**Kick-off: carton erecting cell with a collaborative arm**

Our customer runs packing halls, operates its own machines and pays for every repair. Its packers still fold and tape cartons by hand. It wants a compact cell in which a six-axis collaborative arm does this beside them. We plan 300 cells a year, as a mid-priced product.

**The work**
- Cartons: 256 x 256 mm and 398 mm tall, 3 mm board, all flaps 126 mm, at most 0.5 kg empty.
- They arrive flat in stacks of 30 on the floor: 650 x 518 mm, 217 mm high.
- Close the bottom with 48 mm tape from rolls on 76 mm cores. Leave the top open.
- Deliver them upright at 700 mm, the height of the packing benches, with room for six to queue.
- Four cartons a minute.

**The arm**
- 5 kg at the tool face, gripper included. The face follows ISO 9409-1-50-4-M6, so that the customer can fit other tools.

**The site**
- Floor space 4 x 2.5 m. At most 180 kg without cartons.
- The arm with its controls must roll through a 900 mm doorway and come back to its place without new teaching.
- 230 V, 350 W on average; air at 6 bar.
- Dry halls with cardboard dust. The arm's joints need IP54.

**People**
- There is no fence. ISO 10218 and ISO/TS 15066 apply, with performance level d for the stop. Gaps that close on a finger keep the 25 mm of ISO 13854.
- An emergency stop within reach wherever someone loads blanks, changes tape or takes off cartons.
- People lean on things: wherever cartons are delivered, the end must take 400 N without tipping.

**Repair**
- The customer's own fitters must be able to change any joint of the arm on site with hand tools.

Processes and suppliers are open.

The designer's answer:

**Where everything stands**

The arm has to visit three places: the stack, somewhere to fold and tape, and somewhere to put the carton down. Their arrangement sets its size. I first try a straight line, with the outfeed table behind the taping deck. A carton set squarely on a table that starts 15 mm behind the deck puts the wrist 827 mm from the shoulder. If the arm turns round and uses a table on its other side, the farthest point between deck and table is the lift off the deck's end, at 768 mm. Links of 425 and 392.25 mm give 817 mm, so the table goes beside the arm. The whole cell then covers 3.57 x 2.08 m.

**Squaring a flat blank**

The gripper must take hold of two panels and turn one through 90° about the carton's crease. A plain hinge pin cannot lie in the crease, because the board is there. If I put it in the gripper's frame, 18 mm behind the panel, the cups end up 18 mm along the panel and 18 mm off it. So the wing runs on four small flanged bearings in two arc tracks of 38 mm radius, centred on the crease itself. Flat cups with cleats keep the board in that plane: four of 40 mm on the frame's carrier plate and two of 20 mm on the wing.

Two air cylinders, 16 x 80 mm, turn the wing. At 6 bar they push with 2 x 201 mm² x 0.6 MPa = 241 N. The lever is shortest at both ends of the swing, 40 mm, which makes 9.6 N m before friction. I count on 7.5 N m, against an estimated 5 N m from creases and tape. Opening needs no such force and is the direction that could trap a finger, so it runs on 2 bar: 69 N from both rods. Between frame and open wing 25 mm remain, and a printed guard closes each track but for a 5.8 mm slit.

**Folding without more drives**

Powered folders would need cylinders, valves and guards for four flaps. The arm can already move the carton, so I let it push the flaps against fixed things. A post folds the first inner flap. Then comes a deck with a forked end: its near prong folds the other inner flap and carries both until the far prong has put an outer flap under them. The fork's mouth is 164 mm wide and narrows to a 50 mm slot, which sweeps the outer flaps in. This costs about 4 s of arm time per carton, and I accept that. The deck is 20 mm aluminium, routed and anodised, with a bought taping head hung under it. The fixture is welded mostly from 30 mm square steel tube.

**The arm's joints**

Two sizes of joint serve all six axes: large for base, shoulder and elbow, small for the wrists. Repair decides this. Each joint is a closed module with motor, gear, brake, encoders and drive board. It comes off by two rings of screws, each under a rubber band.

I choose strain wave gears of 100:1 with a hollow shaft. Even 3 arc-minutes of play in a planetary gear would be 0.8 mm at 0.9 m. Motors at 3000 rpm give 180°/s.

What each axis must hold:
- **Shoulder:** about 74 N m with gripper and carton on the planned path, by estimate. The motor gives 1.25 x 100 x 0.75 = 94 N m continuously. The gear is rated 67 and peaks at 150.
- **Elbow:** about 40 N m, with the same module.
- **Base:** weight does not turn it, so it only has to accelerate.
- **Wrist 1:** a 3.1 kg gripper at 0.27 m and a 0.5 kg carton at 0.46 m make 10.5 N m; I take 11. The motor gives 0.25 x 100 x 0.75 = 19. The gear is rated 7.8 and peaks at 28.
- **Wrists 2 and 3:** less than wrist 1. With the tool level, wrist 2 stands upright and wrist 3 carries only what lies off its axis.

So shoulder and wrist 1 exceed their gears' rated torque when they pause stretched out, though they stay under half the peak. A larger gear would make the arm heavier and thicker. I keep these for now, but the customer pays for repairs. The gears' life must be worked out from the cycle's torques and speeds, and the customer asked whether it is enough; if not, larger gears must go in.

The brakes slip at 1.44 and 0.25 N m on the rotor, or 144 and 25 N m at the output before gear friction. They hold the load. Friction adds to the torque at which they slip: with the 0.75 above it makes 144 / 0.75 = 192 and 25 / 0.75 = 33 N m, over the gears' peaks. So softer disc springs must let them slip at no more than 1.1 and 0.2 N m on the rotor; whether they then give way before the gear's peak has to be tested.

The housings are needed 900 times a year in each size. Milling them from solid wastes most of the block, and a pressure die's steel cores cannot form the undercut gear chamber. Gravity casting in A356 over a sand core does, with 1.2 mm of stock on the seats. The bores for spline, motor and front bearing are held within 0.02 mm of the output bearing's axis. Caps are moulded in PC-ABS, with a foam gasket squeezed from 2.5 to 1.7 mm.

The links are drawn 6061 tubes, 86 x 3 and 75 x 2.5 mm, bonded and pinned to turned ends. At the shoulder's peak the upper tube's bored end sees 150 N m / 13,300 mm³ = 11 MPa, and about 34 at the pin's hole, against a fatigue strength of some 95 MPa. Stiffness and room for the leads matter more than strength.

**Trolley and table**

The arm stands on a welded steel column, 101.6 x 4 mm, on a chassis of 40 mm aluminium profile with four braked castors. It is 738 mm wide over its end caps. Two lugs with M6 screws tie it to the fixture, and the stack guide is clamped to the fixture too. The screws' nuts can slide along the trolley's slot, so they alone would not bring it back to its place. Two loose 5 mm pins do: they go in from above once the trolley has rolled under the lugs, one through a reamed hole, the other through a slot that points at the first. Sawn profile also makes guide and table: at 300 a year it needs no welding jig, and it keeps the mass down.

The table is 2 m long, with a steel tray and a 3 mm acetal top on which each new carton pushes the others along. Its legs stand 575 mm back from the end where cartons arrive, so I brace them and check tipping: an estimated 55 kg acting 506 mm behind the legs' edge balances 475 N on the end.

The pendant's stop button is 1.1 m from the table's far end and out of reach there, so another hangs on the last post, 156 mm from that end. Its cable and that of the stop by the taping head plug into the control box, so that the trolley can leave.

**Wires and air**

Leads with 48 V and data run from board to board through the hollow shafts. The air line is strapped outside, with slack at elbow and wrist, because it wears first and should be quick to change. Without power the vacuum stays on and keeps the carton, while the wing goes slack.

**Building it**

Modules are built and tested on the bench, then joined from the base outward. Each lead but the base's and the tool board's is plugged in from above before the caps go on. The foot goes on last, takes the base's plug from below and is bolted from under the column's plate, since the shoulder overhangs its bolts. Gripper, fixture, stack guide and table follow.

**Check against the brief**

- Four a minute: to be tested. The planned path from the post to backing off takes 9 s, which leaves 6 s to fetch and square a blank and fold its first flap.
- Folding, taping and picking the last blank from the floor: to be tested. Tape size: met, the head takes 48 mm tape on 76 mm cores.
- 700 mm delivery height: met, 697 + 3. Queue of six: met, seven fit: 7 x 256 = 1792 mm of the 1858 mm from the newest carton's outer edge to the top's far end.
- Floor space: met, 3.57 x 2.08 m. Doorway: met, 738 mm with the arm folded and the cables of both fixed stops unplugged.
- Return without new teaching: to be tested. The docking pins' play lets the trolley turn by 0.13 mm either way over the 710 mm between them, which is 0.21 mm where the carton is put on the table, 1.14 m away. With 0.04 mm of shift, that makes 0.25 mm either way in plan, so the arm can return up to 2 x 0.25 = 0.5 mm from where it was taught. The height is left to castors and floor, and so is any tilt, which adds to this, as do the tolerances of pins, holes and slot.
- 5 kg at the tool face: to be tested. At full stretch it adds 5 x 9.81 x 0.9 = 44 N m at the shoulder. With the arm's own weight, which makes less than the 74 N m above, that takes the gear over its rating but, below 118 N m, not its peak. Whether it stays within the motor's 94 N m has to be worked out.
- Tool face to ISO 9409-1-50-4-M6: met in its sizes; the recess's H7 fit is to be gauged.
- 180 kg: by estimate 137 to 155 kg, to be weighed.
- 230 V: met, the supply takes 100 to 240 V. 350 W average: to be measured. Air at 6 bar: met.
- IP54: to be tested.
- 25 mm finger gap: not assured between frame and open wing, where 16 + 9 = 25 mm leaves nothing for tolerances; the rails there must be shortened. Missed at the wing's cylinders, where each rod's eye closes to 0.3 mm from its barrel, with 69 N because the wing joins both rods, and to 4.7 mm from the frame's rail, where leverage adds to that. A flexible cover from the frame to the wing must keep fingers out of both gaps; whether it folds without being nipped has to be tested. Contact forces: to be tested, once the speed that ISO/TS 15066 allows is worked out. The carton now swings round to the table at 0.7 m / 0.7 s = 1 m/s on average, and slowing it would cost cycle time.
- ISO 10218 and performance level d: to be proved. Two channels can each stop a joint, but that alone proves nothing.
- Emergency stops: missed at the stack. There is one by the taping head, one on the pendant at the table and one at the table's far end; the pendant's cable reaches the stack, but someone must carry it there. A fixed stop button must be added at the stack, on a cable with a plug. It must be within reach of whoever loads blanks and clear of the arm's path from stack to post, and that path has to be worked out first. The model that follows lacks this button, the rods' covers, the shortened rails and the softer disc springs; all four hold up its release.
- 400 N on the table's end: 475 N by estimate, to be tested.
- Joint change on site: met, though for the base joint the foot must also be unbolted, to reach the plug under it. A damaged lead is harder wherever it runs through a hollow shaft, because its plugs do not pass and it must be pinned on a bench.
- Mid-priced: not costed.

One more trade-off: at four a minute, a stack of 30 lasts only 7.5 minutes.

design.py (build123d, millimetres) builds the pieces and their assembly, and ends with product, the parts list, where each made piece names the folder of its shop programs. Its other words: bodies: what moves as one, the first standing still; joins: how the copies of a body hold; joints: a tree, each at 0 in the pose drawn; loops: pins that close a linkage; couples: gears, screws, belts and cables; followers: pushed along until they touch; springs: their two ends; cables: drawn only; order: each copy with the way it comes from, and how far; show: about six seconds of the product at work; beside: lies by the product; yearly: how many are made in a year; spec: the ratings, loads, sizes and flows of such a product; drives: what moves each axis; tools: tool points with their payload; tolerances: datums, sizes and fits that matter, by piece. Part 1 of 5:

FILE: design.py
"""Case erecting cell: a six-axis collaborative arm on a trolley, with hinged vacuum gripper, folding and taping fixture, stack guide and outfeed table."""
import math
from collections import namedtuple
from functools import cache

from build123d import *


# ---------------------------------------------------------------- sizes of the arm
MOUNT_Z = 687
SHOULDER_Z = 89.2
UPPER_ARM = 425
FOREARM = 392.25
WRIST_OFFSET = 109.15
TOOL_REACH = 82.3
POSE = {"base": -64, "shoulder": 48, "elbow": -70.5, "wrist 1": 24, "wrist 2": 66, "wrist 3": -21}

FIT = 0.04  # play of a spigot, off its diameter
SOCKET_PLAY = 0.1  # the same for the large spigots between the modules
PILOT_PLAY, GEAR_POSITION = 0.01, 0.02  # the same for the pilots that centre flexspline and rotor, and position tolerance of the gear's and rotor's seats from the output bearing's
SEAT = 0.01  # interference of a bearing's ring
FIXED_SEAT_BAND = [-0.006, 0.002]  # limits of the rotor's rear journal, whose fit holds the shaft against the gear's pull
SLIP = 0.03  # play of a bearing's outer ring, which slides or is bonded
PRESS, PIN_PRESS = 0.04, 0.03  # interference of a press fit, and of a hinge pin in its crank
TUBE_PLAY, PIN_PLAY = 0.06, 0.12  # of the cable tube in its bush, and of the hardened brake pin in its guide
BOND = 0.1  # glue gap, on the diameter
LEAD = 0.5  # lead-in chamfers
EDGE_BREAK = 0.3  # of the cut edges that a hand meets, on pieces too large to tumble
DOWEL_POSITION, DOWEL_FLOAT = 0.02, 0.4  # position tolerance of the dowel holes in output hub and flange
STOCK = 1.2  # machining stock on castings
RUN_GAP = 0.6  # between a housing and the link that it turns
BAND_STRETCH = 0.022
RIM_SLANT = 13  # of the seam between housing and cap
GASKET_T, GASKET_GAP, GASKET_INSET = 2.5, 1.7, 0.2  # self-adhesive closed-cell foam, squeezed by a third
SEAL_PRESS = 0.2  # a lip seal is this much larger than its bore
CLAMP_RELIEF = 0.1  # the bearing clamp lands on the outer ring before the housing
CAP_DRAFT, CAP_LIP, CAP_LIP_H, CAP_SKIRT = 1.5, 1.5, 3.5, 1.3  # the lip runs on as a skirt round the gasket
SCALLOP_W, SCALLOP_FLOOR = 6.6, 2
RIB_W = 8
DOWEL_D, DOWEL_L, DOWEL_Z, DOWEL_IN, SLOT_DEPTH = 3, 6, 3.5, 3.7, 5.5  # clocks each spigot
PIN_D, PIN_L, PIN_HEAD_D, PIN_HEAD_T, PIN_LIFT, PIN_STROKE = 4, 13, 10, 2, 0.4, 2.5  # brake pin, held clear by its solenoid
SPRING_D, SPRING_WIRE, SPRING_FITTED, SPRING_FREE, SPRING_COILS = 3.6, 0.25, 6, 11, 9  # 0.3 N on the raised pin, twelve times its weight, and 0.6 N on the lowered one
STAR_T, STAR_ARMS, STAR_GAP, DISC_PRESS = 1.5, 4, 2.8, 0.2  # the arms end this far from the pin's axis, and clear the pillars' corners
WAVE_H, WAVE_FREE = 1.2, 2  # the front bearing's wave spring, fitted and free
PILLARS = (12, 8, 6)  # under the encoder plate, the board and the cap
ENCODER_PLATE_T, HEAD_T, HEAD_SCREWS, READ_GAP = 2, 2.6, 9, 0.4
RING_T, RING_HUB_H, RING_WALL, RING_SCREW_ANGLE = 1.4, 2.6, 3, 160  # an encoder ring, and its hub with the set screw
SOLENOID_D, SOLENOID_L, SOLENOID_NOSE, SOLENOID_OHMS = 11, 14, 6, 120  # a 12 V coil: it pulls in on the full 48 V and holds on a quarter
BOARD_T, PEG_D, LEAD_PLUG_H, THIN_WIRE_D = 1.6, 3, 6.3, 0.9
BRAKE_PLUG_X, ENCODER_PLUG_IN, ENCODER_PLUG_Y = 15, 8, 5.5  # the upright plugs stand so far from the solenoid, the rim and the leads' notch
Disc = namedtuple("Disc", "d bore t free fitted newtons")  # the spring that presses a brake star
Plug = namedtuple("Plug", "name sold_as poles pin_hole pitch width height behind mouth reach pegs")  # a header with its plug in; lengths run along x from the row of pins
LARGE_BUS = Plug("Large bus connector", "JST VH side entry header and plug, 4 poles, 10 A", 4, 1.7, 3.96, 15.8, 8.5, 2, 7.7, 20.5, ())
LARGE_MOTOR = Plug("Large motor connector", "MR30 right angle header and plug, 3 poles, 15 A, 30 A peak", 3, 1.9, 3.5, 13.4, 5.2, 1, 13.2, 26, ())
SMALL_BUS = Plug("Small bus connector", "Micro-Fit single row right angle header and plug, 4 poles, 8.5 A", 4, 1, 3, 15.6, 4.4, 1, 8.9, 16.6, ((4.32, 2.35), (4.32, -2.35)))
SMALL_MOTOR = Plug("Small motor connector", "Micro-Fit single row right angle header and plug, 3 poles, 8.5 A", 3, 1, 3, 12.6, 4.4, 1, 8.9, 16.6, ((4.32, 0),))


class Module:
    """Sizes of a joint module. Its axis is z, from the output at z = 0 toward the cap; the side port looks along +x."""

    def __init__(s, name, **sizes):
        vars(s).update(sizes, name=name)
        s.roller_top = s.roller_z + s.roller_w
        s.hub_z = s.roller_z + s.pilot_l + 0.2
        s.hub_top = s.roller_top + s.collar_t
        s.dowel_floor = s.hub_top - s.hub_dowel[1] - 0.5
        s.spline_z = s.hub_top + s.cup_l
        s.spline_top = s.spline_z + s.spline_w
        s.seal_z = s.spline_top + 1
        s.front_z = s.seal_z + s.seal_w + 0.5
        s.wave_z = s.front_z - WAVE_H
        s.stack_z = s.front_z + s.ball_w + 1.5
        s.stack_top = s.stack_z + s.stack_l
        s.floor_z = s.stack_z - s.winding_l - 1
        s.rear_z = s.stack_top + 1.5
        s.deck_z = s.stack_top + s.winding_l + 2.5
        s.plate_top = s.rear_z + s.ball_w + 2
        s.star_z = s.plate_top + 3
        s.clip_z = s.star_z + STAR_T + s.disc.fitted
        s.encoder_z = s.plate_top + PILLARS[0]
        s.encoder_top = s.encoder_z + ENCODER_PLATE_T
        s.motor_ring_z = s.encoder_z - HEAD_T - READ_GAP - RING_T
        s.output_ring_z = s.encoder_top + HEAD_T + READ_GAP
        s.shaft_top = s.motor_ring_z + RING_T + RING_HUB_H
        s.tube_top = s.output_ring_z + RING_T + RING_HUB_H
        s.board_z = s.encoder_top + PILLARS[1]
        s.boss_z = s.board_z + BOARD_T + PILLARS[2]
        s.spring_z = s.plate_top + PIN_LIFT - PIN_L - SPRING_FITTED
        s.band_bore_r = round(s.seat_r * (1 - BAND_STRETCH), 1)
        s.cast_r = s.room_r - 1
        s.gasket_r = s.barrel_r - GASKET_INSET
        s.disc_r = s.pillar_r + 4
        s.throat_r = s.spigot_r - 3.5
        s.nave_r = s.ball_d / 2 + 3.5
        s.pillar_angles = [(k + 0.5) * 360 / s.pillars for k in range(s.pillars)]
        s.port = Location(Plane((s.port_x, 0, s.port_z), x_dir=(0, 0, 1), z_dir=(1, 0, 0)))
        s.rim = Plane(Pos(0, 0, s.rim_z) * Rot(0, -RIM_SLANT, 0))
        s.gasket_seat = s.rim.offset(GASKET_GAP)
        s.seam = s.gasket_seat.offset(-CAP_SKIRT)


LARGE = Module(
    "Large", barrel_r=59, port_r=58, port_z=63.35, port_x=72.5, blend=5, rim_z=110, cap_top=137, cap_round=9, cap_crown=2, cap_wall=2.5,
    band_w=12, band_r=58.5, seat_r=56.5, spigot_r=52.5, spigot_l=11, ring=(10, 4, 10), ring_z=5.8, pillars=4, pillar_r=50.5,
    flange_t=5, recess_r=45, pilot_l=3, collar_t=3, hub_ring=(8, 5, 25), hub_ring_r=23.5, hub_dowel=(5, 20), hub_dowel_r=24, neck_d=70, lip_d=78, lip_w=5,
    roller_z=6, roller_bore=60, roller_d=90, roller_w=13, clamp_r=56, clamp_ring=(8, 4, 12), clamp_ring_r=50.3,
    gear=25, rated=67, peak=150, pitch_d=63.5, cup_l=21.8, spline_d=85, spline_w=10, spline_ring=(12, 4, 16), spline_ring_r=37.5,
    boss_d=40, boss_bore=20, boss_t=3, boss_ring=(8, 6, 12), boss_ring_r=15, disc=Disc(30, 22.4, 0.6, 1.3, 0.8, 315),
    ball="6805", journal_d=25, ball_d=37, ball_w=7, seal_d=32, seal_w=4, end_d=22, groove_d=21, clip_t=1.2, tube_d=15, tube_bore=12.9,
    stator_d=70, stator_bore=51, rotor_bore=40, stack_l=18, winding_l=5, torque=1.25, amps=8.2, sleeve_r=41.5, room_r=55.5, flat_x=41,
    wave_t=0.5, preload=38, tube_seal=(15, 22, 4), motor_ring_d=20, output_ring_d=14.4, star_r=15.5, star_widths=(6, 2),
    brake_r=41.5, brake_angle=90, encoder_r=20, encoder_angle=270, harness_d=5, wire_d=2.4, lead_y=-18, riser_x=50, eye_d=20,
    plugs={"port": (LARGE_BUS, 20.5, 0, 0), "shaft": (LARGE_BUS, -30, 0, 0), "motor": (LARGE_MOTOR, 12, -22, 0), "wrists": (SMALL_BUS, 0, 27, -90)},  # x, y, turn
    grams=dict(roller=300, spline=185, cup=58, cam=177, stator=330, rotor=110, wave=0.9, disc=1.4))
SMALL = Module(
    "Small", barrel_r=38.5, port_r=37.5, port_z=46.15, port_x=48.5, blend=4, rim_z=77.5, cap_top=106, cap_round=6, cap_crown=1, cap_wall=2,
    band_w=9, band_r=38, seat_r=36.5, spigot_r=33.5, spigot_l=8, ring=(8, 3, 8), ring_z=4.5, pillars=3, pillar_r=30,
    flange_t=4, recess_r=28, pilot_l=2.5, collar_t=2, hub_ring=(6, 3, 20), hub_ring_r=11.5, hub_dowel=(2.5, 14), hub_dowel_r=12.7, neck_d=35, lip_d=42, lip_w=4,
    roller_z=5, roller_bore=30, roller_d=55, roller_w=10, clamp_r=36.2, clamp_ring=(6, 3, 10), clamp_ring_r=31.7,
    gear=14, rated=7.8, peak=28, pitch_d=35.6, cup_l=18.5, spline_d=50, spline_w=6, spline_ring=(6, 3, 12), spline_ring_r=22,
    boss_d=23, boss_bore=11, boss_t=2.4, boss_ring=(6, 4, 8), boss_ring_r=8.5, disc=Disc(18, 12.2, 0.35, 0.8, 0.5, 96),
    ball="6802", journal_d=15, ball_d=24, ball_w=5, seal_d=21, seal_w=3, end_d=12, groove_d=11.5, clip_t=1, tube_d=8, tube_bore=6.1,
    stator_d=50, stator_bore=35, rotor_bore=26, stack_l=8, winding_l=4, torque=0.25, amps=3.4, sleeve_r=29, room_r=35, flat_x=26.5,
    wave_t=0.3, preload=17, tube_seal=(8, 12, 3), motor_ring_d=11, output_ring_d=7.4, star_r=9.5, star_widths=(4, 1.6),
    brake_r=28.5, brake_angle=120, encoder_r=14, encoder_angle=240, harness_d=3, wire_d=1.6, lead_y=-11, riser_x=31.3, eye_d=12,
    plugs={"port": (SMALL_BUS, 8.8, 0, 0), "shaft": (SMALL_BUS, -22.5, 0, 0), "motor": (SMALL_MOTOR, 6, -15.3, 0)},  # x, y, turn
    grams=dict(roller=120, spline=45, cup=18, cam=27, stator=80, rotor=25, wave=0.2, disc=0.4))

FOOT_D, FOOT_RIM, FOOT_PCD, FOOT_HOLE, FOOT_PAD = 149, 4.5, 132, 8.5, 7
FOOT_H = SHOULDER_Z - LARGE.port_z
FOOT_CAVE_R, FOOT_CAVE_H, FOOT_EYE_D, FOOT_NOTCH_W, FOOT_NOTCH_H = 54, 10, 20, 12, 9
ARM_LEAD_D, GROMMET_PRESS, FOOT_EARTH_AT = 7, 1.2, (0, 37)
COUPLING, COUPLING_X, COUPLING_SCREWS, EAR_T = (16, 16, 8), -38, 24, 2  # it is screwed to the roof of the foot's cave
FOOT_PLUG, FOOT_PLUG_NOSE = (12, 14, 7), (8, 12, 5)  # it passes through the eye of the foot
FOOT_DOWEL_D, FOOT_DOWEL_R, FOOT_DOWEL_IN, WASHER_T = 8, 60, 4, 1.6
FOOT_SLOT_L = 9  # one dowel places the foot; the other only clocks it, in a slot that points at the first
UPPER_TUBE_D, UPPER_WALL, FORE_TUBE_D, FORE_WALL = 86, 3, 75, 2.5
COLLAR_L, FLARE_L, PLUG_L, PLUG_WALL = 4, 20, 28, 3
TUBE_PIN_D, TUBE_PIN_L = 4, 6  # it clocks each end in its tube
BEND_X = 72  # from the elbow's axis to the forearm tube
BEND_Z = LARGE.port_x + SMALL.port_z + SMALL.port_x - WRIST_OFFSET
BEND_WALL = 4.5
BEND_ROWS = [((58.3, -14.5), (-55, -40)), ((59.2, -17), (-37, -70)), ((60.4, -19), (-5, -90)), ((61.8, -20), (30, -96))]  # throat and heel of each section
UPPER_SPAN = UPPER_ARM - 2 * LARGE.port_x
FORE_SPAN = FOREARM - BEND_X - SMALL.port_x
TOOL_L = TOOL_REACH - SMALL.port_z
TOOL_D, REGISTER_D, REGISTER_L, RECESS_D, RECESS_L, TOOL_PCD, TOOL_DOWEL = 75, 63, 6.5, 31.5, 6.5, 50, 6  # ISO 9409-1-50-4-M6
TOOL_ROOM, TOOL_BOARD_R, TOOL_BOARD_SCREWS, TOOL_SOCKET_Z, TOOL_SPACER = 22, 27, 42, 14.5, 2
TOOL_PLUG = SMALL.plugs["shaft"]
HOSE_D, STRAP_W, STRAP_T = 14, 16, 3

# ---------------------------------------------------------------- sizes of the gripper: x from the tool face, z along the carton, the wing at -y
CARTON_X, CARTON_W, CARTON_H, FLAP, CARD = 250, 256, 398, 126, 3  # it is square, so that both pairs of flaps meet
FOLDS = {"far flap": 0, "leading flap": 0, "near flap": 0, "trailing flap": 80}
RELEASE = 300  # the gripper backs away from a carton by this much
OVERBEND, SPRING_BACK = 120, 35  # the post can push an inner flap on into the carton; a flap that is let go opens again by so much
ADAPTER_T, STEM_D, STEM_WALL = 10, 28, 3
SLIM, STOUT = 20, 40  # slotted aluminium profiles
CARRIER_W, GRIP_PLATE_T = 130, 5
FRAME_H, FRAME_W, WING_H, WING_L = 256, 234, 253, 250
FRAME_BARS, WING_BARS = (-107, -86, 107), (-115, 115)  # from the middle of their rails
FRAME_FROM, WING_FROM = 16, 9  # from the crease: between frame and open wing stay the 25 mm of ISO 13854 for a finger
GRIP_RISE = 6  # the gripper holds the carton so far above its middle, and the rear taping roller rises under the wing
CUP_Y, CUP_Z, CARRIER_SCREW_Y, FLAT_CUP_H, FLAT_CUP_X, FLAT_CUP_PORT = 45, 82, 50, 8, 180, (-14, 0, 2.3)
CARRIER_WINDOWS = ((72, 26, 53), (60, 30, 91))  # width, height, z
STAND_OFF = FLAT_CUP_H + SLIM / 2  # of frame and wing from their panels: with the wing open, all six cups lie on the flat blank
FRAME_X = CARTON_X - STAND_OFF
CARRIER_X = FRAME_X - SLIM / 2 - GRIP_PLATE_T
CUP_D, CUP_H = 40, FLAT_CUP_H + SLIM
HINGE_Y = -CARTON_W / 2  # the wing turns about the carton's crease, on two rollers in an arc track above and below; the sizes that follow count from the crease
TRACK_R, TRACK_WALL, TRACK_PLAY, TRACK_ROLLERS, WING_SWING, PANEL_GAP = 38, 6, 0.1, (200, 250), 90, 2
TRACK_BORE, TRACK_ROLLER_D, TRACK_ROLLER_W, TRACK_FLANGE, TRACK_SEAT = 4, 13, 5, 1, 0.006  # bearing F624, and the interference of its k5 seat
HINGE_LUG_T, HINGE_LUG_R, TRACK_DEPTH, LUG_WASHER_T = 6, TRACK_R + TRACK_ROLLER_D / 2 + TRACK_WALL, 4.5, 1
GUARD_T, GUARD_PLAY, GUARD_SCREWS = 2.7, 0.4, ((-15, 18), (-15, -18))  # it closes the track but for a slit that the pins run in
LUG_SCREWS, CRANK_SCREWS, PIVOT_SCREWS = (60, 84), (54, 74), (200, 228)  # the cranks end short of the taping rollers' lane
FRAME_Y, WING_X = HINGE_Y + FRAME_FROM + FRAME_W / 2, WING_FROM + WING_L / 2  # the middle of the frame from the stem, and of the wing from the crease
BORE, STROKE, CYLINDER_SHUT, CYLINDER_D, EYE_D, REAR_EYE_W, ROD_EYE_W = 16, 80, 190, 19, 6, 12, 9  # ISO 6432
ROD_BALL_D, ROD_RING_W = 12.7, 6.75  # the rod eye's ball and the ring round it, ISO 12240-4
CRANK_T, EYE_LIFT, ROD_BOLT_HOLE, CYLINDER_SLANT = 6.35, 11, 6.4, 4
CRANK_Z = WING_H / 2 + EYE_LIFT
ROD_PIVOT, REAR_PIVOT = (Vector(-STROKE / 2, y).rotate(Axis.Z, CYLINDER_SLANT) for y in (-STROKE / 2, CYLINDER_SHUT + STROKE / 2))
VALVES_AT, EJECTOR_AT, UNIT_SCREWS = (0, -53), (0, 53), 90

# ---------------------------------------------------------------- sizes of the trolley and control box
CASTOR_H, CASTOR_Y, WHEEL_D, CASTOR_TRAIL = 110, 335, 75, 35
AXLE_X, AXLE_L, CHASSIS_W, CHASSIS_H = 288, 730, 270, 80
END_CAP_T = 4
SILL_Y = (CHASSIS_W - STOUT) / 2
PLATE_T, TOP_PLATE = 10, 210
BASE_T, BASE_L, BASE_X, BASE_SCREWS = 15, 370, 75, (-90, -40, 60, 230)  # it reaches forward to balance the control box
COLUMN_D, COLUMN_WALL = 101.6, 4
COLUMN_L = MOUNT_Z - CASTOR_H - BASE_T - PLATE_T
WEB_T, GUSSET_W, GUSSET_H, FIN_TOP, FIN_FOOT, FIN_H = 5, 52, 115, 52, 140, 232
BOX_W, BOX_H, BOX_D, BOX_T, BOX_X, BOX_Z = 475, 300, 198, 1.5, -185, 251
DOOR_D, DOOR_GAP, LOCK_Y, HOOK_Y, HOOK_Z, DOOR_HINGE_Z, HINGE_SCREWS = 16, 4, 200, 82, -15, 100, 16
HOOK_W, HOOK_D, HOOK_H, HOOK_T = 60, 28, 16, 2.5
HINGE_L, HINGE_ROWS, KNUCKLE_Z, DOOR_SWING = 40, (-12, 12), 3.5, 166
JAMB_W, SEAL_INSET, SEAL_W, SEAL_H, TONGUE_L = 22, 8, 10, 25, 30  # the shut door squeezes the foam by a third
EARTH_X, EARTH_YS, DOOR_EARTH_AT, LUG_L, LUG_T = -50, (-150, -30, 190, -70), (95, -130), 16, 0.8  # studs for door, mains, arm and power supply
SUPPLY_EARTH_AT, TOOTHED_T = (-20, -55), 0.5  # the earth terminal on the power supply's case, and its washer
FILTER, FILTER_CUT, FILTER_X, FILTER_DROP, HANDLE_L = 120, 104, 28, 72, 140
PANEL_D, GLAND_D, GLAND_YS, STUD_L, STUD_FLANGE = 22, 20, (-190, -30, 190, 30), 12, 1  # glands for pendant, mains and arm, and the socket of the fixture's stop
TABLE_STOP_PLUG = (70, 49)  # the socket of the table's stop, in the box's side: x from its middle, and height over its floor
PENDANT, PENDANT_LEAD_D, STOP_AT = (300, 230, 50), 11, (122, 80)
DESK_L, DESK_W, DESK_H, DESK_T = 314, 266, 22, 3  # the tray on the outfeed table that the pendant lies in, beyond the sweep of the carton
STOP_BOX_W, STOP_BOX_H, STOP_BASE_H, STOP_BOX_WALL, STOP_SCREWS = 68, 53, 27, 2.5, ((20, 27), (-20, -27))  # the box of each fixed stop button
STOP_Z, STOP_REACH, STOP_RISE, STOP_BRACKET_T = 550, 115, 46, 3  # it stands out from under the deck, on the side where the tape is changed
STOP_POST, STOP_PLATE_SCREWS, STOP_PLATE_T, TABLE_STOP_Z = 56, 40, 3, 740  # the table's stop hangs beside its last post, on a plate
STAND_L, STAND_W, STAND_T, STAND_SCREWS = 140, 36, 3, 100
BOX_UNITS = {"Power supply": (-115, 150, 125, 250, 42), "Controller": (75, 180, 220, 170, 70), "Braking resistor": (75, 50, 165, 40, 20)}  # y, z, width, height, depth

# ---------------------------------------------------------------- sizes of the fixture, stack guide and table
TUBE, TUBE_WALL = 30, 2
FIXTURE_X, FIXTURE_W, FIXTURE_NEAR, FIXTURE_MID, FIXTURE_FAR, FIXTURE_Z = 706, 496, -885, 100, 640, 180
POST_TOP, POST_W, POST_SCREW_ZS, UPRIGHT_X = 863, 40, (842, 743), 100
DOCK_Y, DOCK_W, LEG_PAD = 345, 36, 5  # lugs that tie the fixture to the trolley, and its rubber feet
DOCK_PIN_D, DOCK_PIN_L, DOCK_PIN_AT, DOCK_SLOT_L = 5, 16, (14, 10), 8  # loose pins place the trolley; each lug has a hole for one side and a slot for the other
DECK_Z, DECK_T, DECK_W, DECK_FAR, DECK_SCREW_X, DECK_BEVEL = 612, 20, 192, 700, 72, 3
PLOUGH_TIP, PLOUGH_TIP_W, THROAT_Y, THROAT_W, THROAT_END = -330, 14, -60, 50, 190  # the deck's forked end, and the slot that it runs into
PLOUGH_MOUTH = DECK_W - 2 * PLOUGH_TIP_W
TAPER_Z = DECK_Z - DECK_T  # the taping head hangs under the deck
BRACKET_Z = TAPER_Z - WEB_T
TAPER_Y, TAPER_L, TAPER_W, TAPER_DROP, TAPER_SCREWS = 410, 380, 96, 119, 300
TAPER_TOP = DECK_T - 0.5  # the carton slides over it without catching
ROLLER_D, ROLLER_ARM, ROLLER_LEAN, ROLLER_SWING, ROLLER_PIVOT_Y, ROLLER_PIVOT_Z = 36, 100, 30, 53, 168, -10.5
TIE_RODS = ((53, -55), (20, -89), (-6, -90), (-36, -90), (-80, -78), (-64, -110), (-139, -100), (-178, -110))  # y, z
ARM_W, LINK_CRANK, LINK_T, LINK_PIN_D, LINK_HEAD_D = 76, 20, 3, 5, 7  # a crossed link joins the rollers' arms
ARM_SPRING_D, ARM_SPRING_WIRE, ARM_SPRING_L = 5.6, 1, 90  # stretched from 70, it raises them with 40 N
LINK_SLANT = math.degrees(math.asin(LINK_CRANK / ROLLER_PIVOT_Y))
LINK_PINS = [lean - ROLLER_LEAN - ROLLER_SWING / 2 for lean in (LINK_SLANT, 180 - LINK_SLANT)]  # from the arm: half way down, both cranks stand square to the link
REEL_Y, REEL_Z, ROLL_D, ROLL_CORE, TAPE_W, WIPER_PIVOT, WIPER_SWING = 10, 242, 260, 76, 48, (0, 132, 13), 45
STACK_L, STACK_W = CARTON_H + 2 * FLAP, 2 * (CARTON_W + CARD)
STACK_H, STACK_X, STACK_Y, BLANKS, BUNDLES = 217, 382, -468, 30, 10  # x and y of its far corner
GUIDE_POSTS, GUIDE_POST_X, TALL_POST, SHORT_POST = (-533, -899), 30, 460, 260
TABLE_X, TABLE_Y, TABLE_L, TABLE_W, TABLE_Z, TABLE_SIDE, TABLE_T = -1615, 730, 2000, 650, 697, 130, 2  # it stands with 450 N on the edge of its overhanging end
DESK_POSTS = (-95, 125)  # two posts of the near guide carry the pendant's desk
TABLE_LEGS, TABLE_POSTS, TABLE_SCREWS = (-970, 405), ((850, -1), (-900, -1), (685, 1), (-900, 1), (DESK_POSTS[0], 1), *((x, -1) for x in DESK_POSTS)), (35, 100)  # legs
TABLE_POST_L, GUIDE_L, GUIDE_W, GUIDE_T, SLIDE_T = 262, TABLE_L - 120, 30, 5, 3
TABLE_BOLTS, POST_BOLT_DROP, BUMPER_X = ((573, 67), (734, 73), (903, 60), (951, 47)), 16, 680  # in the near side (x, drop), its post and its guide
TABLE_RAIL_ZS, STRETCHER_Z, SLIDE_GROWTH = (150, 500), 250, 5  # the top grows or shrinks so much over 25 K

# ---------------------------------------------------------------- holes and other common features
PITCH = {2: 0.4, 3: 0.5, 4: 0.7, 5: 0.8, 6: 1, 8: 1.25}
CLEAR = {2: 2.4, 3: 3.4, 4: 4.5, 5: 5.5, 6: 6.6, 8: 9}
UP, DOWN, EAST, WEST, NORTH, SOUTH = (0, 0, 1), (0, 0, -1), (1, 0, 0), (-1, 0, 0), (0, 1, 0), (0, -1, 0)
ON = (Align.CENTER, Align.CENTER, Align.MIN)
UNDER = (Align.CENTER, Align.CENTER, Align.MAX)
Hole = namedtuple("Hole", "at along d depth kind blind sink bore fine", defaults=("drill", False, 0, None, None))  # kind: drill, ream or tap; bore: a counterbore's diameter and depth; fine: a fine pitch


def polar(r, angle, z=0):
    return Vector(r * math.cos(math.radians(angle)), r * math.sin(math.radians(angle)), z)


def angles(count, offset=0):
    return [(k + offset) * 360 / count for k in range(count)]


def facing(at, z_dir, x_dir=None):
    return Location(Plane(at, x_dir=x_dir, z_dir=z_dir))


def chamfered(profile):
    """The corners of a profile; one with a third number is cut off by that much."""
    points = []
    for before, corner, after in zip(profile[-1:] + profile, profile, profile[1:] + profile[:1]):
        if len(corner) == 2:
            points.append(corner)
            continue
        for other in (before, after):
            point = Vector(corner[:2]) + (Vector(other[:2]) - Vector(corner[:2])).normalized() * corner[2]
            points.append((point.X, point.Y))
    return points


def half_section(profile, place=Location()):
    """A sketch of (radius, height) corners beside the z axis of a place."""
    with BuildSketch(Plane(place * Location(Plane.XZ))) as section:
        with BuildLine():
            Polyline(chamfered(profile), close=True)
        make_face()
    return section.sketch


def turn(profile, place=Location(), mode=Mode.ADD):
    """Revolves a profile in the part that is being built."""
    return revolve(half_section(profile, place), Axis(place), mode=mode)


def ring_profile(bore, d, z0, z1):
    return [(bore / 2, z0), (d / 2, z0), (d / 2, z1), (bore / 2, z1)]


def pilot_of(hole):
    """Diameter and depth of the drill that goes before a tap or reamer."""
    if hole.kind == "tap":
        pitch = hole.fine or PITCH[hole.d]
        return round(hole.d - pitch + 0.01, 1), hole.depth + 2 * pitch
    return (hole.d - 0.2, hole.depth + 0.6) if hole.kind == "ream" else (hole.d, hole.depth)


def drill(holes):
    """Cuts holes in the part that is being built."""
    cutters = []
    for hole in holes:
        r, (pilot_d, pilot_depth) = hole.d / 2, pilot_of(hole)
        mouth = [(r, 0)]
        if hole.sink:
            mouth = [(hole.sink / 2, 0), (r, hole.sink / 2 - r)]
        if hole.bore:
            mouth = [(hole.bore[0] / 2, 0), (hole.bore[0] / 2, hole.bore[1]), (r, hole.bore[1])]
        end = [(0, hole.depth)]
        if hole.blind and hole.kind != "drill":
            end = [(pilot_d / 2, hole.depth), (pilot_d / 2, pilot_depth), (0, pilot_depth + 0.18 * pilot_d)]
        cutters.append(turn([(0, 0), *mouth, (r, hole.depth), *end], facing(hole.at, hole.along), Mode.PRIVATE))
    if cutters:
        add(cutters, mode=Mode.SUBTRACT)


def bolt_circle(count, r, z, along, *how, offset=0, **more):
    return [Hole(polar(r, a, z), along, *how, **more) for a in angles(count, offset)]


def turned(profile, holes=()):
    with BuildPart() as piece:
        turn(profile)
        drill(holes)
    return piece.part


def break_edges(piece, t, size):
    """Chamfers the cut edges, but for round holes, of the sheet or plate of thickness t that is being built."""
    def runs_through(edge):
        return math.isclose(edge.length, t, abs_tol=1e-4)

    if size:
        cut_faces = [face for face in piece.faces() if any(map(runs_through, face.edges()))]
        chamfer([edge for face in cut_faces for edge in face.edges() if not (runs_through(edge) or edge.is_closed)], size)


def plate(outline, t, holes=(), edge_break=0):
    with BuildPart() as piece:
        extrude(outline, t, dir=UP)
        break_edges(piece, t, edge_break)
        drill(holes)
    return piece.part


def circles(d, *centres):
    """Cuts round holes in the sketch that is being drawn."""
    with Locations(*centres):
        Circle(d / 2, mode=Mode.SUBTRACT)


def outline_of(points):
    with BuildSketch() as outline:
        with BuildLine():
            Polyline(points, close=True)
        make_face()
    return outline.sketch


# ---------------------------------------------------------------- the socket and spigot that join modules, tubes and foot
def socket_profile(s):
    return [(0, -s.spigot_l), (s.spigot_r, -s.spigot_l), (s.spigot_r, -LEAD), (s.spigot_r + LEAD, 0), (0, 0)]


def socket_holes(s, place):
    count, d, _ = s.ring
    plane = Plane(place)
    return [Hole(plane.from_local_coords(polar(s.seat_r, a, -s.ring_z)), plane.origin - plane.from_local_coords(polar(1, a)), CLEAR[d], s.seat_r - s.spigot_r + 0.5, sink=2.24 * d + 0.4)
            for a in angles(count, 0.5)]


def cut_socket(s, place):
    """Bore, dowel slot and screw holes of a socket whose face lies at the place."""
    turn(socket_profile(s), place, Mode.SUBTRACT)
    with Locations(place * Pos(s.seat_r - 2, 0, 0)):
        Box(8, DOWEL_D + 0.1, SLOT_DEPTH, align=UNDER, mode=Mode.SUBTRACT)
    drill(socket_holes(s, place))


def spigot_holes(s):
    count, d, _ = s.ring
    wall = s.spigot_r - s.recess_r + 0.2
    return [*(Hole(polar(s.spigot_r, a, -s.ring_z), polar(-1, a), d, wall + 2.5 * PITCH[d], "tap", True) for a in angles(count, 0.5)),
            Hole(polar(s.spigot_r, 0, -DOWEL_Z), WEST, DOWEL_D, DOWEL_IN, "ream", True)]


def band(s):
    return turned(ring_profile(2 * s.band_bore_r, 2 * s.band_r, -s.band_w, 0))


# ---------------------------------------------------------------- housing and cap
@cache
def housing_skin(s, stock=0):
    with BuildPart() as skin:
        Cylinder(s.barrel_r, 4 * s.cap_top, rotation=(0, 0, 180))
        with BuildSketch(Plane(s.port).offset(stock)):
            Circle(s.port_r)
        extrude(amount=-s.port_x - stock)
        fillet([e for e in skin.edges() if e.geom_type not in (GeomType.CIRCLE, GeomType.LINE)], s.blend)
        split(bisect_by=Plane.XY.offset(RUN_GAP - stock))
        split(bisect_by=s.rim.offset(stock), keep=Keep.BOTTOM)
    return skin.part


@cache
def housing_room(s):
    """The hollow of the casting: gear chamber, motor sleeve, rear chamber and port."""
    spline_r, stator_r, top = s.spline_d / 2, s.stator_d / 2, s.cap_top
    with BuildPart() as room:
        turn(ring_profile(0, 2 * s.cast_r, s.spline_top - 6, top), Rot(0, 0, 180))
        turn([(0, -s.port_x), (s.throat_r, -s.port_x), (s.throat_r, STOCK - s.spigot_l), (s.spigot_r - STOCK, STOCK - s.spigot_l), (s.spigot_r - STOCK, 5), (0, 5)], s.port)
        turn([(0, 0), (s.barrel_r, 0), (s.barrel_r, s.spline_top - 6), (spline_r + 4.5, s.spline_top + 0.5), (s.sleeve_r, s.spline_top + 12),
              (s.sleeve_r, s.deck_z + STOCK), (0, s.deck_z + STOCK)], Rot(0, 0, 180), Mode.SUBTRACT)
        with Locations([Rot(0, 0, a) * Pos(s.barrel_r / 2 - 1, 0, s.deck_z + STOCK) for a in (*s.pillar_angles, s.brake_angle)]):
            Box(s.barrel_r - 2, RIB_W, s.deck_z - s.roller_top, align=UNDER, mode=Mode.SUBTRACT)
        turn([(0, -5), (s.clamp_r - STOCK, -5), (s.clamp_r - STOCK, s.roller_z - STOCK), (s.roller_d / 2 - STOCK, s.roller_z - STOCK), (s.roller_d / 2 - STOCK, s.roller_top - STOCK),
              (spline_r - STOCK, s.roller_top - STOCK), (spline_r - STOCK, s.roller_top + 4), (s.cast_r, s.roller_top + 7, 2), (s.cast_r, s.spline_top - 10, 2), (spline_r - STOCK, s.spline_top - 4),
              (spline_r - STOCK, s.spline_top - STOCK), (s.seal_d / 2 - STOCK, s.spline_top - STOCK), (s.seal_d / 2 - STOCK, s.front_z + s.ball_w - 0.5), (s.nave_r, s.front_z + s.ball_w - 0.5),
              (s.nave_r, s.floor_z, 1), (stator_r - STOCK, s.floor_z), (stator_r - STOCK, top), (0, top)], Rot(0, 0, 180))
    return room.part


def front_bores(s):
    """(diameter, floor) of each step from the output end."""
    return [(2 * s.clamp_r + 0.2, s.roller_z), (s.roller_d, s.roller_top), (s.spline_d + 1, s.roller_top + 7), (s.spline_d, s.spline_top), (s.pitch_d + 2, s.seal_z), (s.seal_d, s.front_z)]


def rear_bores(s):
    """(diameter, floor) of each step from the cap's end."""
    return [(2 * s.room_r, s.deck_z), (s.stator_d + BOND, s.stack_z), (s.ball_d + SLIP, s.wave_z)]


def housing_holes(s):
    return [*bolt_circle(s.clamp_ring[0], s.clamp_ring_r, s.roller_z, UP, s.clamp_ring[1], s.clamp_ring[2] - s.roller_z + 2, "tap", True),
            *bolt_circle(s.spline_ring[0], s.spline_ring_r, s.spline_top, UP, s.spline_ring[1], s.spline_ring[2] - s.spline_w + 1.2, "tap", True),
            *(Hole(polar(s.pillar_r, a, s.deck_z), DOWN, 3, 6, "tap", True) for a in s.pillar_angles),
            Hole(polar(s.brake_r, s.brake_angle, s.deck_z), DOWN, PIN_D + 0.2, s.deck_z - s.spring_z, blind=True)]


def lead_ins(s):
    """(diameter, mouth, the way it opens) of the seats."""
    return [(s.roller_d, s.roller_z, -1), (s.stator_d + BOND, s.deck_z, 1), (s.ball_d, s.front_z + s.ball_w - 0.5, 1)]


def housing(s):
    with BuildPart() as piece:
        add(housing_skin(s))
        add(housing_room(s), mode=Mode.SUBTRACT)
        for d, floor in front_bores(s):
            turn(ring_profile(0, d, 0, floor), mode=Mode.SUBTRACT)
        for d, floor in rear_bores(s):
            turn(ring_profile(0, d, floor, s.cap_top), Rot(0, 0, 180), Mode.SUBTRACT)
        for d, z, way in lead_ins(s):
            turn([(0, z), (d / 2 + LEAD, z), (d / 2 - LEAD, z - 2 * way * LEAD), (0, z - 2 * way * LEAD)], mode=Mode.SUBTRACT)
        with BuildSketch(Plane.XY.offset(s.stack_top)):  # notch for the motor's leads
            with Locations(((s.stator_d / 4 + s.sleeve_r - 2) / 2, s.lead_y)):
                SlotCenterToCenter(s.sleeve_r - 2 - s.stator_d / 4, 8)
        extrude(amount=s.deck_z - s.stack_top, mode=Mode.SUBTRACT)
        turn(ring_profile(2 * s.seat_r, 2 * s.port_r + 16, -s.band_w, 1), s.port, Mode.SUBTRACT)  # the band's seat
        cut_socket(s, s.port)
        drill(housing_holes(s))
    return piece.part


def scallops(s, grow, z):
    """The cap's screw pockets, open to the outside, or the bosses round them."""
    with BuildPart() as pockets:
        with BuildSketch(Plane.XY.offset(z)):
            with PolarLocations(s.pillar_r + 8, s.pillars, s.pillar_angles[0]):
                SlotCenterToCenter(16, SCALLOP_W + 2 * grow)
        extrude(amount=s.cap_top - z + 1, taper=-3)
    return pockets.part


@cache
def cap_dome(s, inset=0):
    """The cap's outer body, or with an inset the room under it."""
    low = s.rim_z - s.barrel_r * math.tan(math.radians(RIM_SLANT)) - 2
    eave = s.cap_top - s.cap_crown - inset
    foot_r = s.barrel_r - inset
    eave_r = foot_r - (eave - low) * math.tan(math.radians(CAP_DRAFT))
    with BuildPart() as dome:
        with BuildSketch(Plane.XZ) as section:
            with BuildLine():
                Polyline((0, s.cap_top - inset), (0, low), (foot_r, low), (eave_r, eave))
                TangentArc((0, s.cap_top - inset), (eave_r, eave), tangent=(1, 0))
            make_face()
            fillet(section.vertices().sort_by_distance((eave_r, eave))[0], s.cap_round - inset)
        revolve(axis=Axis.Z)
        add(scallops(s, 0.8 * inset, s.boss_z + SCALLOP_FLOOR * (1 - inset / s.cap_wall)), mode=Mode.SUBTRACT)
    return dome.part


def cap_body(s):
    with BuildPart() as piece:
        with Locations((0, 0, s.rim_z)):
            Cone(s.barrel_r + CAP_LIP + 0.3, s.barrel_r + CAP_LIP - 0.8, 42)
        split(bisect_by=s.gasket_seat.offset(CAP_LIP_H), keep=Keep.BOTTOM)
        fillet(piece.faces().sort_by(Axis.Z)[-1].edges(), 0.8)
        add(cap_dome(s))
        split(bisect_by=s.seam)
    return piece.part


def cap_room(s):
    """The room under the dome, and the rebate that locates the gasket."""
    with BuildPart() as room:
        Cylinder(s.gasket_r, s.cap_top, align=ON)
        split(bisect_by=s.gasket_seat, keep=Keep.BOTTOM)
        add(cap_dome(s, s.cap_wall))
    return room.part


def cap(s):
    with BuildPart() as piece:
        add(cap_body(s))
        add(cap_room(s), mode=Mode.SUBTRACT)
        drill([Hole(polar(s.pillar_r, a, s.boss_z), UP, CLEAR[3], SCALLOP_FLOOR) for a in s.pillar_angles])
    return piece.part


def gasket(s):
    stretch = 1 / math.cos(math.radians(RIM_SLANT))
    with BuildSketch() as outline:
        Ellipse(s.gasket_r * stretch, s.gasket_r)
        Ellipse(s.room_r * stretch, s.room_r, mode=Mode.SUBTRACT)
    return plate(outline.sketch, GASKET_T)


# ---------------------------------------------------------------- what a module holds
def flange_profile(s):
    r, pilot_r, eye_r, top = s.spigot_r - SOCKET_PLAY / 2, (s.roller_bore + SEAT) / 2, s.tube_d / 2, s.roller_z + s.pilot_l
    return [(eye_r, -s.flange_t, 1), (s.recess_r, -s.flange_t), (s.recess_r, -s.spigot_l, LEAD), (r, -s.spigot_l, LEAD), (r, 0, 0.3), (s.neck_d / 2, 0),
            (s.neck_d / 2, s.roller_z, LEAD), (pilot_r, s.roller_z), (pilot_r, top, LEAD), (eye_r, top, LEAD)]


def flange_holes(s):
    (count, d, _), top = s.hub_ring, s.roller_z + s.pilot_l
    return [*bolt_circle(count, s.hub_ring_r, top, DOWN, CLEAR[d], top + s.flange_t, offset=0.5), Hole(polar(s.hub_dowel_r, 0, top), DOWN, s.hub_dowel[0], top + s.flange_t, "ream")]


def output_flange(s):
    """Both of the hub's dowels drive it: one in a reamed hole, the other in a radial slot."""
    with BuildPart() as piece:
        turn(flange_profile(s))
        with BuildSketch(Plane.XY.offset(s.dowel_floor)), Locations((-s.hub_dowel_r, 0)):
            SlotCenterToCenter(DOWEL_FLOAT, s.hub_dowel[0])
        extrude(amount=s.hub_dowel[1], mode=Mode.SUBTRACT)
        drill(flange_holes(s) + spigot_holes(s))
    return piece.part


def hub_profile(s):
    seat_r, collar_r, pilot_r, top = (s.roller_bore + SEAT) / 2, s.neck_d / 2 + 1, (s.boss_bore - PILOT_PLAY) / 2, s.hub_top + s.boss_t
    return [(s.tube_d / 2, s.hub_z, 0.3), (seat_r, s.hub_z, LEAD), (seat_r, s.roller_top), (collar_r, s.roller_top), (collar_r, s.hub_top, 0.3),
            (pilot_r, s.hub_top), (pilot_r, top, 0.3), (s.tube_d / 2, top, 0.3)]


def hub_holes(s):
    t = s.hub_top - s.hub_z
    return [*bolt_circle(s.hub_ring[0], s.hub_ring_r, s.hub_top, DOWN, s.hub_ring[1], t, "tap", offset=0.5),
            *bolt_circle(s.boss_ring[0], s.boss_ring_r, s.hub_top, DOWN, s.boss_ring[1], t, "tap"),
            *bolt_circle(2, s.hub_dowel_r, s.hub_top, DOWN, s.hub_dowel[0], t, "ream")]


def output_hub(s):
    return turned(hub_profile(s), hub_holes(s))


def clamp_profile(s):
    relief_r = s.roller_d / 2 - 4.5
    return [(s.lip_d / 2, RUN_GAP, LEAD), (s.clamp_r, RUN_GAP), (s.clamp_r, s.roller_z - CLAMP_RELIEF, LEAD), (s.roller_d / 2, s.roller_z - CLAMP_RELIEF), (s.roller_d / 2 - 0.3, s.roller_z),
            (relief_r, s.roller_z), (s.lip_d / 2, s.roller_z - 0.5)]


def clamp_holes(s):
    count, d, _ = s.clamp_ring
    return bolt_circle(count, s.clamp_ring_r, RUN_GAP, UP, CLEAR[d], s.roller_z - RUN_GAP, sink=2.24 * d)


def bearing_clamp(s):
    return turned(clamp_profile(s), clamp_holes(s))


def shaft_seats(s):
    """(diameter, from, to) of the ground seats: wave generator, front bearing, rotor, rear bearing, brake, encoder ring."""
    return [(s.end_d + PRESS, s.spline_z, s.spline_top), (s.journal_d + SEAT, s.spline_top, s.front_z + s.ball_w), (s.rotor_bore - FIT, s.stack_z, s.stack_top),
            (s.journal_d + SEAT, s.rear_z, s.star_z), (s.end_d - FIT, s.star_z, s.motor_ring_z), (s.motor_ring_d - FIT, s.motor_ring_z, s.shaft_top)]


def shaft_profile(s, stock=0):
    cam, front, rotor, rear, brake, ring = (d / 2 + stock for d, _, _ in shaft_seats(s))
    bore_r, collar_r, shoulder_r, front_top = s.tube_d / 2 + 0.5, s.journal_d / 2 + 1.2, s.rotor_bore / 2 + 1.5, s.front_z + s.ball_w
    return [(bore_r, s.spline_z), (cam, s.spline_z, LEAD), (cam, s.spline_top), (front, s.spline_top, LEAD), (front, front_top), (collar_r, front_top), (collar_r, s.stack_z - 1),
            (shoulder_r, s.stack_z - 1), (shoulder_r, s.stack_z), (rotor, s.stack_z), (rotor, s.stack_top, LEAD), (collar_r, s.stack_top), (collar_r, s.rear_z), (rear, s.rear_z),
            (rear, s.star_z, 0.4), (brake, s.star_z), (brake, s.motor_ring_z), (ring, s.motor_ring_z), (ring, s.shaft_top, 0.3), (bore_r, s.shaft_top)]


def rotor_shaft(s):
    with BuildPart() as piece:
        turn(shaft_profile(s))
        turn(ring_profile(s.groove_d, s.journal_d, s.clip_z - 0.1, s.clip_z + s.clip_t), mode=Mode.SUBTRACT)  # DIN 471
    return piece.part


def cable_tube_profile(s):
    seat_r, r, ring_r, top = (s.tube_d + PRESS) / 2, (s.tube_d - TUBE_PLAY) / 2, (s.output_ring_d - FIT) / 2, s.hub_top + s.boss_t
    return [(s.tube_bore / 2, s.hub_z, 0.3), (seat_r, s.hub_z, 0.3), (seat_r, top), (r, top + 1), (r, s.output_ring_z), (ring_r, s.output_ring_z), (ring_r, s.tube_top), (s.tube_bore / 2, s.tube_top, 0.3)]


def cable_tube(s):
    return turned(cable_tube_profile(s))


def motor_plate_profile(s):
    seat_r, pilot_r, under = (s.ball_d + SLIP) / 2, (s.stator_d + BOND - PILOT_PLAY) / 2, s.deck_z - 1.5
    return [(seat_r, s.rear_z, LEAD), (s.nave_r, s.rear_z, LEAD), (s.nave_r, under), (pilot_r, under, 0.3), (pilot_r, s.deck_z), (s.disc_r, s.deck_z), (s.disc_r, s.plate_top, 0.3),
            (seat_r - 1.5, s.plate_top, 0.3), (seat_r - 1.5, s.rear_z + s.ball_w), (seat_r, s.rear_z + s.ball_w)]


def motor_plate_holes(s):
    """For the pillars, and the brake pin's guide."""
    t = s.plate_top - s.deck_z
    return [*(Hole(polar(s.pillar_r, a, s.plate_top), DOWN, 3.2, t) for a in s.pillar_angles), Hole(polar(s.brake_r, s.brake_angle, s.plate_top), DOWN, PIN_D, t, "ream")]


def motor_plate(s):
    with BuildPart() as piece:
        turn(motor_plate_profile(s))
        split(bisect_by=Plane.YZ.offset(s.flat_x), keep=Keep.BOTTOM)  # the cables pass this flat
        drill(motor_plate_holes(s))
    return piece.part


def brake_star(s):
    """Light, tapered arms: one of them takes up the star's 0.2 J at 3000 rpm (small: 0.04) as a spring, and strikes the pin with under 500 N."""
    tip_r, (root_w, tip_w) = s.brake_r - STAR_GAP, s.star_widths
    half = [(0, root_w / 2), (s.star_r - 1, root_w / 2), (tip_r, tip_w / 2)]
    with BuildSketch() as outline:
        Circle(s.star_r)
        with PolarLocations(0, STAR_ARMS):
            add(outline_of([(x, -y) for x, y in half] + half[::-1]))
        fillet([v for v in outline.vertices() if Vector(v).length < s.star_r + 1], 2)
        circles(s.end_d + 0.3, (0, 0))
    return plate(outline.sketch, STAR_T)


BRAKE_PIN = [(0, -PIN_L), ((PIN_D - PIN_PLAY) / 2, -PIN_L, 0.3), ((PIN_D - PIN_PLAY) / 2, 0, 0.3), (PIN_HEAD_D / 2, 0), (PIN_HEAD_D / 2, PIN_HEAD_T, 0.3), (0, PIN_HEAD_T)]


def make_brake_pin():
    return turned(BRAKE_PIN)


def make_brake_spring():
    return turned(ring_profile(SPRING_D - 2 * SPRING_WIRE, SPRING_D, 0, SPRING_FITTED))


def notch(r, angle, width):
    with Locations(polar(r + 10, angle)):
        SlotCenterToCenter(20, width, rotation=angle, mode=Mode.SUBTRACT)


def rear_disc(s):
    """Outline of encoder plate and drive board: a flat for the cables and a hole at each pillar."""
    with BuildSketch() as outline:
        Circle(s.disc_r)
        split(bisect_by=Plane.YZ.offset(s.flat_x), keep=Keep.BOTTOM)
        circles(3.2, *(polar(s.pillar_r, a) for a in s.pillar_angles))
        notch(s.disc_r - 2, s.encoder_angle, 5)  # for the encoders' leads
    return outline.sketch


def head_screws(s):
    return [polar(s.encoder_r + 4, s.encoder_angle) + polar(side * HEAD_SCREWS / 2, s.encoder_angle + 90) for side in (1, -1)]


def encoder_plate_holes(s):
    return [Hole((0, 0, ENCODER_PLATE_T), DOWN, s.tube_d + 2, ENCODER_PLATE_T, "ream"), Hole(polar(s.brake_r, s.brake_angle, ENCODER_PLATE_T), DOWN, 4, ENCODER_PLATE_T, "tap")]


def encoder_plate(s):
    with BuildSketch() as outline:
        add(rear_disc(s))
        circles(CLEAR[2], *head_screws(s))
    return plate(outline.sketch, ENCODER_PLATE_T, encoder_plate_holes(s))


def plug_place(plug):
    _, x, y, turn_to = plug
    return Pos(x, y) * Rot(0, 0, turn_to)

def plug_holes(*plugs):
    for plug in plugs:
        kind = plug[0]
        with Locations(plug_place(plug)):
            with GridLocations(0, kind.pitch, 1, kind.poles):
                Circle(kind.pin_hole / 2, mode=Mode.SUBTRACT)
            for at in kind.pegs:
                circles(PEG_D, at)


def drive_board(s):
    with BuildSketch() as outline:
        add(rear_disc(s))
        circles(s.eye_d, (0, 0))
        plug_holes(*s.plugs.values())
        notch(s.brake_r, s.brake_angle, SOLENOID_D + 2)
    return plate(outline.sketch, BOARD_T)


def make_large_housing():
    return housing(LARGE)


def make_small_housing():
    return housing(SMALL)


def make_large_cap():
    return cap(LARGE)


def make_small_cap():
    return cap(SMALL)


def make_large_cap_gasket():
    return gasket(LARGE)


def make_small_cap_gasket():
    return gasket(SMALL)


def make_large_band():
    return band(LARGE)


def make_small_band():
    return band(SMALL)


def make_large_output_flange():
    return output_flange(LARGE)


def make_small_output_flange():
    return output_flange(SMALL)


def make_large_output_hub():
    return output_hub(LARGE)


def make_small_output_hub():
    return output_hub(SMALL)


def make_large_bearing_clamp():
    return bearing_clamp(LARGE)


def make_small_bearing_clamp():
    return bearing_clamp(SMALL)


def make_large_rotor_shaft():
    return rotor_shaft(LARGE)


def make_small_rotor_shaft():
    return rotor_shaft(SMALL)


def make_large_cable_tube():
    return cable_tube(LARGE)


def make_small_cable_tube():
    return cable_tube(SMALL)


def make_large_motor_plate():
    return motor_plate(LARGE)


def make_small_motor_plate():
    return motor_plate(SMALL)


def make_large_brake_star():
    return brake_star(LARGE)


def make_small_brake_star():
    return brake_star(SMALL)


def make_large_encoder_plate():
    return encoder_plate(LARGE)


def make_small_encoder_plate():
    return encoder_plate(SMALL)


def make_large_drive_board():
    return drive_board(LARGE)


def make_small_drive_board():
    return drive_board(SMALL)


# ---------------------------------------------------------------- foot, tubes, elbow bend and tool flange
FOOT_SOCKET = Pos(0, 0, FOOT_H)
FOOT = [(FOOT_EYE_D / 2, FOOT_CAVE_H, 1), (FOOT_CAVE_R, FOOT_CAVE_H, 2), (FOOT_CAVE_R, 0, LEAD), (FOOT_D / 2, 0, LEAD), (FOOT_D / 2, FOOT_RIM + 3, 1.5),
        (LARGE.barrel_r + 1, FOOT_H - LARGE.band_w), (LARGE.seat_r, FOOT_H - LARGE.band_w), (LARGE.seat_r, FOOT_H), (LARGE.spigot_r, FOOT_H, LEAD),
        (LARGE.spigot_r, FOOT_H - LARGE.spigot_l), (FOOT_EYE_D / 2, FOOT_H - LARGE.spigot_l, 1)]
FOOT_POCKET_W, FOOT_POCKET_R = 13.4, FOOT_PCD / 2 - 2.2  # each pocket keeps a hexagon head from turning
FOOT_ROOF_T = FOOT_H - LARGE.spigot_l - FOOT_CAVE_H
COUPLING_HOLES = [Hole((COUPLING_X, y * COUPLING_SCREWS / 2, FOOT_CAVE_H), UP, 3, FOOT_ROOF_T, "tap") for y in (1, -1)]
FOOT_DOWEL_HOLE = Hole((0, FOOT_DOWEL_R, 0), UP, FOOT_DOWEL_D, FOOT_DOWEL_IN + 1, "ream", True)
FOOT_HOLES = [*bolt_circle(4, FOOT_PCD / 2, 0, UP, FOOT_HOLE, FOOT_PAD, offset=0.5), FOOT_DOWEL_HOLE, *COUPLING_HOLES, Hole((*FOOT_EARTH_AT, FOOT_CAVE_H), UP, 4, FOOT_ROOF_T, "tap")]


def make_foot():
    with BuildPart() as piece:
        turn(FOOT)
        cut_socket(LARGE, FOOT_SOCKET)
        with BuildSketch(Plane.XY.offset(FOOT_PAD)):
            with PolarLocations(FOOT_POCKET_R + 10, 4, 45):
                SlotCenterToCenter(20, FOOT_POCKET_W)
        extrude(amount=FOOT_H, mode=Mode.SUBTRACT)
        with Locations((-FOOT_D / 2, 0, 0)):
            Box(FOOT_D / 2, FOOT_NOTCH_W, FOOT_NOTCH_H, align=ON, mode=Mode.SUBTRACT)
        with BuildSketch(), Locations((0, -FOOT_DOWEL_R)):
            SlotOverall(FOOT_SLOT_L, FOOT_DOWEL_D, rotation=90)
        extrude(amount=FOOT_DOWEL_HOLE.depth, mode=Mode.SUBTRACT)
        drill(FOOT_HOLES)
    return piece.part


def tube_end_profile(s, tube_d, wall, flare):
    """Spigot, collar, flare and the plug that is bonded in the tube."""
    r, plug_r, top = s.spigot_r - SOCKET_PLAY / 2, tube_d / 2 - wall + 0.5 - BOND / 2, COLLAR_L + flare
    bore_r = plug_r - PLUG_WALL if flare else s.recess_r
    outside = [(s.port_r, COLLAR_L), (tube_d / 2 + 3, top - 7), (tube_d / 2 + 0.7, top - 3.5)] if flare else []
    inside = [(bore_r, top - 6), (s.recess_r, COLLAR_L)] if flare else []
    return [(s.recess_r, 0.2 - s.spigot_l, LEAD), (r, 0.2 - s.spigot_l, LEAD), (r, 0), (s.port_r, 0), *outside, (tube_d / 2, top), (plug_r, top),
            (plug_r, top + PLUG_L, 1), (bore_r, top + PLUG_L, LEAD), *inside]


def arm_tube_profile(d, wall, length):
    bore_r, seat_l = d / 2 - wall, PLUG_L + 1
    return [(bore_r + 0.5, 0, LEAD), (d / 2, 0), (d / 2, length), (bore_r + 0.5, length, LEAD), (bore_r + 0.5, length - seat_l), (bore_r, length - seat_l - 0.5), (bore_r, seat_l + 0.5), (bore_r + 0.5, seat_l)]


def tube_pin_holes(d, bore, *zs):
    return [Hole((-d / 2, 0, z), EAST, TUBE_PIN_D, (d - bore) / 2 + 0.5, "ream") for z in zs]


UPPER_TUBE_L, FORE_TUBE_L = UPPER_SPAN - 2 * (COLLAR_L + FLARE_L), FORE_SPAN - 2 * COLLAR_L
UPPER_END = tube_end_profile(LARGE, UPPER_TUBE_D, UPPER_WALL, FLARE_L)
FORE_END = tube_end_profile(SMALL, FORE_TUBE_D, FORE_WALL, 0)
UPPER_TUBE = arm_tube_profile(UPPER_TUBE_D, UPPER_WALL, UPPER_TUBE_L)
FORE_TUBE = arm_tube_profile(FORE_TUBE_D, FORE_WALL, FORE_TUBE_L)
UPPER_SEAT_D, FORE_SEAT_D = 2 * UPPER_TUBE[0][0], 2 * FORE_TUBE[0][0]
UPPER_END_HOLES = spigot_holes(LARGE) + tube_pin_holes(UPPER_SEAT_D, UPPER_SEAT_D - 2 * PLUG_WALL, COLLAR_L + FLARE_L + PLUG_L / 2)
FORE_END_HOLES = spigot_holes(SMALL) + tube_pin_holes(FORE_SEAT_D, 2 * SMALL.recess_r, COLLAR_L + PLUG_L / 2)
UPPER_TUBE_HOLES = tube_pin_holes(UPPER_TUBE_D, UPPER_SEAT_D, PLUG_L / 2, UPPER_TUBE_L - PLUG_L / 2)
FORE_TUBE_HOLES = tube_pin_holes(FORE_TUBE_D, FORE_SEAT_D, PLUG_L / 2, FORE_TUBE_L - PLUG_L / 2)


def make_upper_tube_end():
    return turned(UPPER_END, UPPER_END_HOLES)


def make_forearm_tube_end():
    return turned(FORE_END, FORE_END_HOLES)


def make_upper_tube():
    return turned(UPPER_TUBE, UPPER_TUBE_HOLES)


def make_forearm_tube():
    return turned(FORE_TUBE, FORE_TUBE_HOLES)


BEND_PORT = facing((BEND_X, 0, -BEND_Z), EAST, DOWN)


@cache
def bend_body(wall=0):
    """The elbow bend between its two bands, or with a wall its hollow, which runs on into the sockets."""
    mouth_z, neck_x = (2.5 if wall else 0) - LARGE.band_w, (2.5 if wall else 0) + BEND_X - SMALL.band_w
    rows = [((LARGE.port_r, mouth_z), (-LARGE.port_r, mouth_z)), *BEND_ROWS, ((neck_x, SMALL.port_r - BEND_Z), (neck_x, -SMALL.port_r - BEND_Z))]
    insets = [LARGE.port_r - LARGE.throat_r, wall + 1.5, wall, wall, wall + 1, SMALL.port_r - SMALL.throat_r] if wall else [0] * len(rows)
    sections = []
    for ((x0, z0), (x1, z1)), inset in zip(rows, insets):
        across = Vector(x0 - x1, 0, z0 - z1)
        plane = Plane(((x0 + x1) / 2, 0, (z0 + z1) / 2), x_dir=NORTH, z_dir=across.cross(Vector(SOUTH)))
        with BuildSketch(plane) as half:
            Circle(across.length / 2 - inset)
            split(bisect_by=Plane.YZ, keep=Keep.BOTTOM)
        sections.append(half.sketch.face())
    with BuildPart() as body:
        loft(sections)
        mirror(about=Plane.XZ)
    return body.part
